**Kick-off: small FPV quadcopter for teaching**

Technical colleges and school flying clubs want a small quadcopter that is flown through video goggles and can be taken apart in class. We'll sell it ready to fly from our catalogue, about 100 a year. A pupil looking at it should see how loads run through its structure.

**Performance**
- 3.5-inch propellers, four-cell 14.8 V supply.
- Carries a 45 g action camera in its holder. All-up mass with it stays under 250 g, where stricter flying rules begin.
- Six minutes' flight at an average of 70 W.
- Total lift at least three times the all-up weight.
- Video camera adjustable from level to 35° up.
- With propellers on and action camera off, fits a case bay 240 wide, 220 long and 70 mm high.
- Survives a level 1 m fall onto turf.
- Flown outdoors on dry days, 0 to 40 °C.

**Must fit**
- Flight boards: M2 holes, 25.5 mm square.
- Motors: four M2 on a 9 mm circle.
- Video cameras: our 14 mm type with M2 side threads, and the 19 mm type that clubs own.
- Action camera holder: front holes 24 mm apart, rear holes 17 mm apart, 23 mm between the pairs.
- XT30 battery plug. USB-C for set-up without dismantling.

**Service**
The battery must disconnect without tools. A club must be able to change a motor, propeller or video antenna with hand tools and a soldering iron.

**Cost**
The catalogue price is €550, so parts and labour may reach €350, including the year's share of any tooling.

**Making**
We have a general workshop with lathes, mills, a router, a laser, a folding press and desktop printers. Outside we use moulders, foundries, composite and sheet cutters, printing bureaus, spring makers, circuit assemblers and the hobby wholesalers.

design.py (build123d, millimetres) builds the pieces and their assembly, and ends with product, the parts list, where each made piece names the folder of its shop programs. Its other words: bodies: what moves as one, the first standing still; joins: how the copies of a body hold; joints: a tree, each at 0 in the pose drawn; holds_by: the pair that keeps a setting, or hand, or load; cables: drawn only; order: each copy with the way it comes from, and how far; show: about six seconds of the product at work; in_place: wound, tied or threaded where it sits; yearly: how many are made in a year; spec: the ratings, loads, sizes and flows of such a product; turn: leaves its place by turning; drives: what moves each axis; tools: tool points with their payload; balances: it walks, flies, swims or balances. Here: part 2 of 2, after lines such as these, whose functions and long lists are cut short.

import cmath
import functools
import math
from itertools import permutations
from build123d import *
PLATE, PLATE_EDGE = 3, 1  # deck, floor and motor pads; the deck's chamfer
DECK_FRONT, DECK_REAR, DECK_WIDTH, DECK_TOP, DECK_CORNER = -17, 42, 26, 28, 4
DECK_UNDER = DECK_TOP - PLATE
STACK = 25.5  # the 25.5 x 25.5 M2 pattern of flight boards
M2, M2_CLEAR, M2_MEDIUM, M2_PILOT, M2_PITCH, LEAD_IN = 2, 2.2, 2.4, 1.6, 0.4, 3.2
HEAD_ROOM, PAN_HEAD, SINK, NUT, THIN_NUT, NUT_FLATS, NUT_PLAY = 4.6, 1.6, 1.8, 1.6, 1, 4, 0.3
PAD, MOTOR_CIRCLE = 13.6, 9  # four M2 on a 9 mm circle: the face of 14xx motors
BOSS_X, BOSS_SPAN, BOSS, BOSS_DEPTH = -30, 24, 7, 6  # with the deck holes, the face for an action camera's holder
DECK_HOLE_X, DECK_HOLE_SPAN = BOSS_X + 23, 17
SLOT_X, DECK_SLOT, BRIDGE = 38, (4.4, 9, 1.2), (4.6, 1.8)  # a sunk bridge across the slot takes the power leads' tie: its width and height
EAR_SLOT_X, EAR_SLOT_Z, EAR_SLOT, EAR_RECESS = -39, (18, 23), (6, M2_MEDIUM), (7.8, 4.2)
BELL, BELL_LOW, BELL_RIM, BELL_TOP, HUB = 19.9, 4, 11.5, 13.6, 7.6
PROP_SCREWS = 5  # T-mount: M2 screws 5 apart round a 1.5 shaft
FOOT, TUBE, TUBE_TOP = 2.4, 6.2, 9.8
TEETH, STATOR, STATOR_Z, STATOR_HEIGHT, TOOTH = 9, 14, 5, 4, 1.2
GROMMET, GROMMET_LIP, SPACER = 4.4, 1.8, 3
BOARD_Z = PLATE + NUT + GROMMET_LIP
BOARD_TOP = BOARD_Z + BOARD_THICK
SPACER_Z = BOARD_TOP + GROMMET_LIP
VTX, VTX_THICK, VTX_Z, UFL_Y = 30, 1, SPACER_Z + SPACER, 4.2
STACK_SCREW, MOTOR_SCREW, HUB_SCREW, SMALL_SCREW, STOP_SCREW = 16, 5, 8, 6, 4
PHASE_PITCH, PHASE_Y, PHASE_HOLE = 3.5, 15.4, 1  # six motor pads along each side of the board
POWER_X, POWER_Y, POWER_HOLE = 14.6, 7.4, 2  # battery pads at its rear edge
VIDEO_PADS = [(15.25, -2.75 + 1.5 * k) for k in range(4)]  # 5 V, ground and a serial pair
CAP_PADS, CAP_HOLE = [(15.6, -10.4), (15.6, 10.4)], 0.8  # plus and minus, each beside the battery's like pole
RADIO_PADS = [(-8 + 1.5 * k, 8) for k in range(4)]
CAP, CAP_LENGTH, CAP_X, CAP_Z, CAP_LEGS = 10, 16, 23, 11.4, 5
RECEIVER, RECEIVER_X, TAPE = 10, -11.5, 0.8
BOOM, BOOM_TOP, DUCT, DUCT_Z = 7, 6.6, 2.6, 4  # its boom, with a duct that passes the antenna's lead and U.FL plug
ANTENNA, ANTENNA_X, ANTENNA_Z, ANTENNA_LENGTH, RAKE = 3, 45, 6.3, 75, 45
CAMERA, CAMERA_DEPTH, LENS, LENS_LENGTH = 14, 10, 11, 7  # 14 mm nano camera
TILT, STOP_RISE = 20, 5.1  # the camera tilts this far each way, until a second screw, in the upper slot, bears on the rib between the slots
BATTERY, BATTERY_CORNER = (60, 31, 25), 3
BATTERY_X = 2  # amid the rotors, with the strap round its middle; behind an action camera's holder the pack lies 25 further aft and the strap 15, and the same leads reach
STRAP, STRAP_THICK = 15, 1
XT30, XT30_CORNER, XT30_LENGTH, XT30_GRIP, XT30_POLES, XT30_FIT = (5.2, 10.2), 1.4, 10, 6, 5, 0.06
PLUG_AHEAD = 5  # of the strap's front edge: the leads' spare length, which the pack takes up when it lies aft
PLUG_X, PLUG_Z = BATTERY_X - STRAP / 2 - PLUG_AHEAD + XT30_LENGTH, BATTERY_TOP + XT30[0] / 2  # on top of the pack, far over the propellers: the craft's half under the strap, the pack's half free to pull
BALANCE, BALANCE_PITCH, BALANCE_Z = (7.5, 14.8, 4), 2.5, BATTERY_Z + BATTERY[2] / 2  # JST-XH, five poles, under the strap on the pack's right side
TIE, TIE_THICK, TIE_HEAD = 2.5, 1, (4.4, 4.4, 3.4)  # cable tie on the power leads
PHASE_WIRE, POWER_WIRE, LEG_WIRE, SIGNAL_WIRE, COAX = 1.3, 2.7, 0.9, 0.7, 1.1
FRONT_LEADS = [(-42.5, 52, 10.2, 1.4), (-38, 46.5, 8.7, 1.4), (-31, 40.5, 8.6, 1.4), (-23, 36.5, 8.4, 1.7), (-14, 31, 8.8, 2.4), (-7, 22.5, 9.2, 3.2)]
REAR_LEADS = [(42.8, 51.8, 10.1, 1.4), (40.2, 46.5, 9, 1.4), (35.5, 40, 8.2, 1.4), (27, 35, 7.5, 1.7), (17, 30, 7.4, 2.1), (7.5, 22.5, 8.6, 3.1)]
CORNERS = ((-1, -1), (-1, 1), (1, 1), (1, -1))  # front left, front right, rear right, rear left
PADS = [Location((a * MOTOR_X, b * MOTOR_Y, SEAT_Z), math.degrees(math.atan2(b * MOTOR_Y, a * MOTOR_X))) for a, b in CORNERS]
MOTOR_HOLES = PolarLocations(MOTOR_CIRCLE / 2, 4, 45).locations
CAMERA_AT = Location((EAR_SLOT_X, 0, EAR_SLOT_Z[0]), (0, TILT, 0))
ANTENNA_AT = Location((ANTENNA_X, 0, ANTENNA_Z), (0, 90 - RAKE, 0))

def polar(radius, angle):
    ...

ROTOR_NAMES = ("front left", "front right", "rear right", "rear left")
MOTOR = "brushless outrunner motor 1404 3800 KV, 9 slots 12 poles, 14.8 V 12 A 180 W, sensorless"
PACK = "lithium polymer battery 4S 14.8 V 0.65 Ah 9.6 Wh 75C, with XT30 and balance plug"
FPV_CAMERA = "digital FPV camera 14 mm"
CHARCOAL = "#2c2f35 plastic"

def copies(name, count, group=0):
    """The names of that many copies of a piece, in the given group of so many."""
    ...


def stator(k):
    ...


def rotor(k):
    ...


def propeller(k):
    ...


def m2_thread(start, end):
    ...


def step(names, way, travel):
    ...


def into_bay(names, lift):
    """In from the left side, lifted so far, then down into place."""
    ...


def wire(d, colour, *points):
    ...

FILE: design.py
def motor_leads():
    """From under each winding, between the arm's struts, to three pads at the board's side."""
    for (a, b), pad in zip(CORNERS, PADS):
        start = [(*(pad * Pos(-radius, 0, z)).position, 1.4) for radius, z in ((5.2, STATOR_Z - 2.4), (7.5, 1.8))]
        # their ends, cut to length and soldered
        end = [(a * 1.5 * PHASE_PITCH, b * (PHASE_Y + out), BOARD_TOP + PHASE_WIRE / 2 + rise, PHASE_PITCH) for out, rise in ((2.5, 0.2), (0, 0))]
        rows = [*start, *[(x, b * y, z, pitch) for x, y, z, pitch in (FRONT_LEADS if a < 0 else REAR_LEADS)], *end]
        line = [Vector(row[:3]) for row in rows]
        across = [(after - before).cross(Vector(0, 0, 1)).normalized() for before, after in zip(line[:1] + line, line[1:] + line[-1:])]
        for k in (-1, 0, 1):
            yield wire(PHASE_WIRE, "black", *[point + way * k * row[3] for point, way, row in zip(line, across, rows)])


def power_leads():
    # Plus on the left: the board to the craft's plug, the battery to its plug, the capacitor's legs and the balance lead
    bend, front, rear = 3 * POWER_WIRE, BATTERY_X - BATTERY[0] / 2, BATTERY_X + BATTERY[0] / 2
    tie_z = DECK_UNDER - POWER_WIRE / 2

    def arc(x, y, z, *angles):
        return [(x + u, y, z + v) for angle in angles for u, v in [polar(bend, angle)]]

    for side, colour, pad in zip((-1, 1), ("red", "black"), CAP_PADS):
        pole, pair = side * XT30_POLES / 2, side * POWER_WIRE / 2
        bay = [(POWER_X, side * POWER_Y, BOARD_TOP + POWER_WIRE / 2), (18, side * 7.3, 10.2), (21.3, side * 6.7, 12.8), (24.5, side * 5.3, 16.8), (28.2, side * 3.2, 20.8), (32.4, side * 1.8, 23), (SLOT_X - TIE / 2, pair, tie_z)]
        # from the tie, taut round the deck's end and over the pack's edge to the strap
        tail = [*arc(DECK_REAR - 1.5, pair, tie_z + bend, *range(-90, 31, 20)), *arc(rear - 2.5, pair, PLUG_Z - bend, *range(30, 91, 20))]
        yield wire(POWER_WIRE, colour, *bay, *tail, (rear - bend, pair, PLUG_Z), (PLUG_X + bend, pole, PLUG_Z), (PLUG_X, pole, PLUG_Z))
        yield wire(POWER_WIRE, colour, (PLUG_X - XT30_LENGTH - XT30_GRIP, pole, PLUG_Z), (front + bend, pole, PLUG_Z), *arc(front - PLUG_AHEAD / 2, pole, PLUG_Z - bend, *range(90, 271, 30)), (front, pole, PLUG_Z - 2 * bend))
        yield wire(LEG_WIRE, colour, (CAP_X, side * CAP_LEGS / 2, CAP_Z), (20.8, side * 3.2, 10.4), (19.2, side * 5, 8), (18, side * 7.8, 6.2), (*pad, BOARD_Z - LEG_WIRE / 2))
    for k, colour in enumerate(("red", "blue", "yellow", "white", "black")):  # a tap at each cell
        side, pitch = BATTERY[1] / 2, BALANCE_PITCH * (k - 2)
        corner = [(front + u, side - 2.4 + v, BALANCE_Z + pitch / 2.5) for angle in range(90, 271, 45) for u, v in [polar(3, angle)]]
        yield wire(SIGNAL_WIRE, colour, (BATTERY_X - BALANCE[0] / 2, side + BALANCE[2] / 2, BALANCE_Z + pitch), (front + 10, side + 0.7, BALANCE_Z + pitch / 2), *corner)


def signal_leads():
    # 5 V, ground and a serial pair to the video transmitter and to the receiver; camera and antenna leads
    socket_z = VTX_Z + VTX_THICK + 1.3
    low = BOARD_TOP + SIGNAL_WIRE / 2
    for k, (colour, video, radio) in enumerate(zip(("red", "black", "yellow", "white"), VIDEO_PADS, RADIO_PADS)):
        half = (socket_z - low) / 2
        yield wire(SIGNAL_WIRE, colour, *[(VTX / 2 + u, video[1], low + half + v) for angle in range(-90, 91, 45) for u, v in [polar(half, angle)]])
        lane = RECEIVER_X - 2.25 + 1.5 * k  # out at the right side, round the transmitter's edge and back under the deck
        yield wire(SIGNAL_WIRE, colour, (*radio, low), (radio[0], 10.6, 10.4), (radio[0] + 0.5, 15, 11.9), (radio[0] + 0.5, 17, 15), (radio[0], 14.5, 19.4), (lane + 1.5, 8.5, 21.4), (lane, RECEIVER / 4, DECK_UNDER - TAPE - 2 - SIGNAL_WIRE / 2))
    duct = DUCT_Z + COAX
    yield wire(COAX, "black", (VTX / 2 - 0.8, UFL_Y, socket_z), (17.3, 3.7, 14.7), (19.4, 2.1, 12.4), (20.1, 0.6, 9.1), (21.6, 0, 6.3), (24.8, 0, duct), (33, 0, duct), (ANTENNA_X - 4, 0, duct), (ANTENNA_X, 0, ANTENNA_Z))
    # the camera's lead has a bow for tilt and reach
    lead = wire(COAX, "black", (-31.1, 2.8, 13.8), (-28.8, 5.6, 14.2), (-25.2, 6.2, 14.4), (-23, 4.9, 14.4), (-20.7, 1.4, 14.8), (-18.6, 0, 14.6), (0.5 - VTX / 2, 0, VTX_Z + VTX_THICK + 0.8))
    lead["through"][:0] = [["camera", list((CAMERA_AT * Pos(CAMERA_DEPTH / 2 + out, y, -1)).position)] for out, y in ((0, -1), (2, 0.2))]
    yield lead


ABOVE, BELOW, AHEAD, BEHIND = [0, 0, 1], [0, 0, -1], [-1, 0, 0], [1, 0, 0]
SCREW_TIP = SINK + STACK_SCREW
REACH = (EAR_SLOT[0] - M2) / 2

product = {
    "name": "3.5-inch FPV quadcopter drone with a generative printed frame",
    "yearly": 100,
    "pieces": {
        "Frame": {"folder": "frame", "material": "PA12", "finish": CHARCOAL},
        "Control board": {"folder": "control_board", "material": "FR4", "finish": "black plastic"},
        "Camera adapter": {"folder": "camera_adapter", "material": "PETG", "finish": CHARCOAL},  # PETG for the maker's TPU
        "Tail mount": {"folder": "tail_mount", "material": "PETG", "finish": CHARCOAL},  # PETG for the maker's TPU
        "Grip pad": {"folder": "grip_pad", "material": "rubber NR", "finish": "black rubber"},
        "Motor base": {"bought": MOTOR, "material": "aluminium 7075-T6", "finish": "#171c28 paint", "grams": 0.7,
                       "threads": [m2_thread(hole.position, hole.position + (0, 0, FOOT)) for hole in MOTOR_HOLES]},
        "Motor stator": {"bought": MOTOR, "material": "electrical steel M270-35A", "finish": "#3f6b4c paint", "grams": 1.7},
        "Motor winding": {"bought": MOTOR, "material": "copper", "finish": "copper", "grams": 1.8},
        "Bearing outer ring": {"bought": MOTOR, "material": "bearing steel 100Cr6", "finish": "steel", "grams": 0.14},
        "Bearing inner ring": {"bought": MOTOR, "material": "bearing steel 100Cr6", "finish": "steel", "grams": 0.06},
        "Motor bell": {"bought": MOTOR, "material": "aluminium 7075-T6", "finish": "#171c28 paint", "inside": "#2fb4c8 paint", "grams": 1.4,
                       "threads": [m2_thread((*polar(PROP_SCREWS / 2, 90 * k), BELL_TOP), (*polar(PROP_SCREWS / 2, 90 * k), BELL_RIM - 0.7)) for k in range(4)]},
        "Rotor flux ring": {"bought": MOTOR, "material": "mild steel S235", "finish": "steel", "grams": 1.3},
        "Rotor magnet": {"bought": MOTOR, "material": "neodymium", "finish": "nickel", "grams": 0.12},
        "Motor shaft": {"bought": MOTOR, "material": "stainless steel 420", "finish": "steel", "grams": 0.4},
        "Shaft washer": {"bought": MOTOR, "material": "brass C260", "finish": "brass", "grams": 0.006},
        "Shaft clip": {"bought": MOTOR, "material": "spring steel", "finish": "blackened steel", "grams": 0.01},
        "Motor screw": {"bought": f"ISO7045 M2x{MOTOR_SCREW}", "finish": "steel"},  # 0.04 N m and thread lock: 100 N, or 12 MPa on the pad under each head
        "Propeller CW": {"bought": "three-blade propeller 3.5 x 2.5 inch, T-mount, clockwise", "material": "PC", "finish": "clear", "grams": 1.7},
        "Propeller CCW": {"bought": "three-blade propeller 3.5 x 2.5 inch, T-mount, anticlockwise", "material": "PC", "finish": "clear", "grams": 1.7},
        "Hub screw": {"bought": f"ISO7045 M2x{HUB_SCREW}", "finish": "steel"},  # dry: thread lock cracks polycarbonate
        "Camera screw": {"bought": f"ISO4762 M2x{SMALL_SCREW}", "finish": "blackened steel"},
        "Tilt stop screw": {"bought": f"ISO4762 M2x{STOP_SCREW}", "finish": "blackened steel"},
        "Tilt stop nut": {"bought": "ISO4035 M2", "finish": "steel"},
        "Mount screw": {"bought": f"TAPPING 2x{SMALL_SCREW}", "finish": "steel"},
        "Stack screw": {"bought": f"ISO7045 M2x{STACK_SCREW}", "finish": "steel"},
        "Stack nut": {"bought": "ISO4032 M2", "finish": "steel"},
        "Stack knurled nut": {"bought": "DIN466 M2", "material": "PA6", "finish": "black plastic"},  # all nylon, so that its thread grips the screw
        "Grommet": {"bought": "flight board grommet M2", "material": "silicone", "finish": "black rubber", "grams": 0.06},
        "Spacer": {"bought": f"nylon spacer M2 4 x {SPACER}", "material": "PA6", "finish": "black plastic", "grams": 0.03},
        "Video transmitter": {"bought": "digital HD video transmitter 5.8 GHz, 5 V 4 W, 25.5 mm holes", "material": "FR4", "finish": "dark grey paint", "grams": 6},
        "Video antenna": {"bought": "dipole antenna 5.8 GHz in a soft sleeve, with U.FL lead", "material": "TPE", "finish": "black plastic", "grams": 1.5},
        "Capacitor": {"bought": "low-ESR electrolytic capacitor 470 uF 35 V", "material": "aluminium 1050-H14", "finish": "black plastic", "grams": 2},
        "Receiver": {"bought": "radio receiver 2.4 GHz, 5 V 0.3 W, on foam tape", "material": "FR4", "finish": "dark grey plastic", "grams": 0.6},
        "Camera": {"bought": FPV_CAMERA, "material": "ABS", "finish": "black plastic", "grams": 2.8,
                   "threads": [m2_thread((0, side * CAMERA / 2, 0), (0, side * (CAMERA / 2 - 2.4), 0)) for side in (1, -1)]},
        "Camera lens": {"bought": FPV_CAMERA, "material": "glass", "finish": "clear", "grams": 0.1},
        "Battery": {"bought": PACK, "material": "lithium polymer cells", "finish": "#3a3d44 plastic", "grams": 72},
        "Battery plug": {"bought": PACK, "material": "PA6", "finish": "#e8b820 plastic", "grams": 0.9},
        "Balance plug": {"bought": PACK, "material": "PA6", "finish": "white plastic", "grams": 0.4},
        "Power plug": {"bought": "XT30 plug 30 A, on 16 AWG leads", "material": "PA6", "finish": "#e8b820 plastic", "grams": 0.9},
        "Battery strap": {"bought": f"hook-and-loop battery strap {STRAP} x 180, rubber-faced", "material": "fabric", "finish": "black fabric", "grams": 2.8},
        "Lead tie": {"bought": f"cable tie {TIE} x 100", "material": "PA6", "finish": "black plastic", "grams": 0.1},
    },
    "bodies": {
        "frame": ["Frame-1"],
        **{f"{name} rotor": [*rotor(k), propeller(k), *copies("Hub screw", 2, k)] for k, name in enumerate(ROTOR_NAMES)},
        "camera": ["Camera-1", "Camera lens-1", "Camera adapter-1", *copies("Camera screw", 2), *copies("Tilt stop screw", 2), *copies("Tilt stop nut", 2)],
    },
    "joins": [
        ["Grip pad-1", "Frame-1", "glue"],
        ["Receiver-1", "Frame-1", "glue"],  # double-sided foam tape
        ["Capacitor-1", "Tail mount-1", "glue"],  # silicone adhesive
        ["Video antenna-1", "Tail mount-1", "snap"],
        ["Battery plug-1", "Power plug-1", "press"],  # sprung contacts grip, and part by hand
        ["Battery strap-1", "Battery-1", "tie"],  # pulled tight and closed by hook and loop
        ["Battery strap-1", "Frame-1", "tie"],
        ["Battery strap-1", "Power plug-1", "tie"],
        ["Battery strap-1", "Balance plug-1", "tie"],
        ["Lead tie-1", "Frame-1", "tie"],
    ],
    "joints": [
        *[{"name": name, "type": "hinge", "on": "frame", "moves": f"{name} rotor", "at": list(pad.position + (0, 0, STATOR_Z)), "axis": ABOVE} for name, pad in zip(ROTOR_NAMES, PADS)],
        {"name": "camera", "type": "turn-slide", "on": "frame", "moves": "camera", "at": list(CAMERA_AT.position), "axis": BEHIND, "about": [0, 1, 0],
         "range": {"slide": [-REACH, REACH], "turn": [-TILT, TILT]}, "holds_by": ["Camera adapter-1", "Frame-1"]},
    ],
    # 2.5 mN m an ampere: 6 A lasting, 12 A at peak; 36,000 rpm with the propeller on
    "drives": [{"joint": name, "by": [f"Motor stator-{k + 1}", f"Motor bell-{k + 1}"], "rated": 0.015, "peak": 0.03, "speed": 36000 * 6} for k, name in enumerate(ROTOR_NAMES)],
    "tools": [{"on": "Frame-1", "at": [(BOSS_X + DECK_HOLE_X) / 2, 0, DECK_TOP - PLATE_EDGE], "payload_kg": 0.045}],  # a stripped action camera in its holder
    "balances": True,
    # VBAT, 14.8 V (16.8 full), 3 to 6 A in flight: battery, XT30, 16 AWG pair, board J1, shunt, and 470 uF behind it.
    # The flight controller's current limit is set to the XT30's 30 A: it reads the shunt and takes back the common throttle. Any motor keeps its 12 A for steering;
    # all four together get 7.5 A each, which lifts about 9 N, four times the weight with payload.
    # It also reads the temperature sensor in its processor: from 80 C it takes back the common throttle, down to idle at 100 C.
    # As on all such craft there is no fuse, switch or cell protection: the board warns of low voltage, disarming stops the motors, pulling the plug isolates.
    # Each motor, 6 A lasting and 12 A at peak: a bridge of six 60 A MOSFETs (J2 to J5) through three 24 AWG leads; its position is read from the back-EMF.
    # 9 V, 0.1 A, from the board's gate regulator: the four gate drivers, 0.02 A.
    # 5 V, 2 A, from the board's step-down: video transmitter 0.8 A (J7), which feeds the camera through its coaxial bundle; receiver 0.06 A (J8).
    # 3.3 V, 0.5 A, from the 5 V or USB: processor, gyro, log memory, current sensor and the four motor controllers, all on the board.
    "cables": [*motor_leads(), *power_leads(), *signal_leads()],
    "order": [
        {"put": ["Frame-1"]},
        *[step(stator(k) + rotor(k), ABOVE, 30) for k in range(4)],
        step(copies("Motor screw", 16), BELOW, 15),
        into_bay(copies("Stack nut", 4), SCREW_TIP - PLATE + 0.6),
        # On the bench, with both faces free, the power leads, the capacitor's legs and the signal leads are soldered to the board and inspected.
        {"group": "board", "steps": [{"put": ["Control board-1"]}, step(copies("Grommet", 4), ABOVE, 8)]},
        {"put": ["@board"], "path": [[0, 0, 3], [1.5, 0, 0], [0, 0, DECK_UNDER - SPACER_Z - 3.4], [0, -90, 0]]},  # close under the deck, a little aft of the portal
        step(copies("Stack screw", 4), BELOW, 20),
        # Capacitor and plug come in with the board, on their leads, and are led aft; no closed eye lies in their way.
        {"put": ["Capacitor-1"], "path": [[0, 0, 8.4], [-CAP_X - CAP_LENGTH / 2, 0, 0], [0, -20, 0], [0, 0, 30]]},
        step(["Power plug-1"], BEHIND, 50),
        {"put": ["Lead tie-1"], "in_place": "tied"},
        step(["Tail mount-1"], BEHIND, 35),
        step(copies("Mount screw", 2), BELOW, 10),
        {"put": ["Video antenna-1"], "path": [list(Plane(ANTENNA_AT).x_dir * -5), list(Plane(ANTENNA_AT).z_dir * 20)]},
        # The motor leads are soldered now, from above: their pads lie outside the deck's edge, and nothing covers them yet.
        into_bay(copies("Spacer", 4), SCREW_TIP - SPACER_Z + 0.6),
        into_bay(["Video transmitter-1"], SCREW_TIP - VTX_Z + 1.6),
        into_bay(copies("Stack knurled nut", 4), SCREW_TIP - VTX_Z + 0.6),  # run down by finger until they touch, then one turn more, which squeezes the grommets by a ninth
        step(["Receiver-1"], [0, -1, 0], 90),
        {"group": "camera", "steps": [
            {"put": ["Camera adapter-1"]},
            *[{"put": [name], "path": [[0, -4 * side, 0], [0, 0, -3], [-20, 0, 0]]} for name, side in zip(copies("Tilt stop nut", 2), (1, -1))],
            step(["Camera-1", "Camera lens-1"], list(-Plane(CAMERA_AT).x_dir), 15)]},
        step(["@camera"], AHEAD, 30),
        step(["Camera screw-1", "Tilt stop screw-1"], [0, 1, 0], 8),
        step(["Camera screw-2", "Tilt stop screw-2"], [0, -1, 0], 8),
        step(["Grip pad-1"], ABOVE, 10),
        step([propeller(k) for k in range(4)], ABOVE, 15),
        step(copies("Hub screw", 8), ABOVE, 12),
        # The pack comes last, so that no motor is live while its propeller is screwed on.
        step(["Battery-1", "Battery plug-1", "Balance plug-1"], AHEAD, 80),
        {"put": ["Battery strap-1"], "in_place": "tied"},
    ],
    "show": [
        {"move": {"camera.turn": -TILT}, "seconds": 0.7},
        {"move": {"camera.turn": TILT / 2}, "seconds": 1},
        {"move": {name: (1 if k % 2 else -1) * 360 for k, name in enumerate(ROTOR_NAMES)}, "seconds": 1.3},
        {"move": {name: (1 if k % 2 else -1) * 2880 for k, name in enumerate(ROTOR_NAMES)}, "seconds": 3, "steady": True},
    ],
    # the mass is an estimate, ready to fly without the action camera
    "spec": {"grams": 180, "volts": 14.8, "watts": 70, "run_hours": 0.1, "use": "outdoor", "mates": [["Frame-1", f"holes {STACK}"], ["Frame-1", f"PCD {MOTOR_CIRCLE}"]]},
}
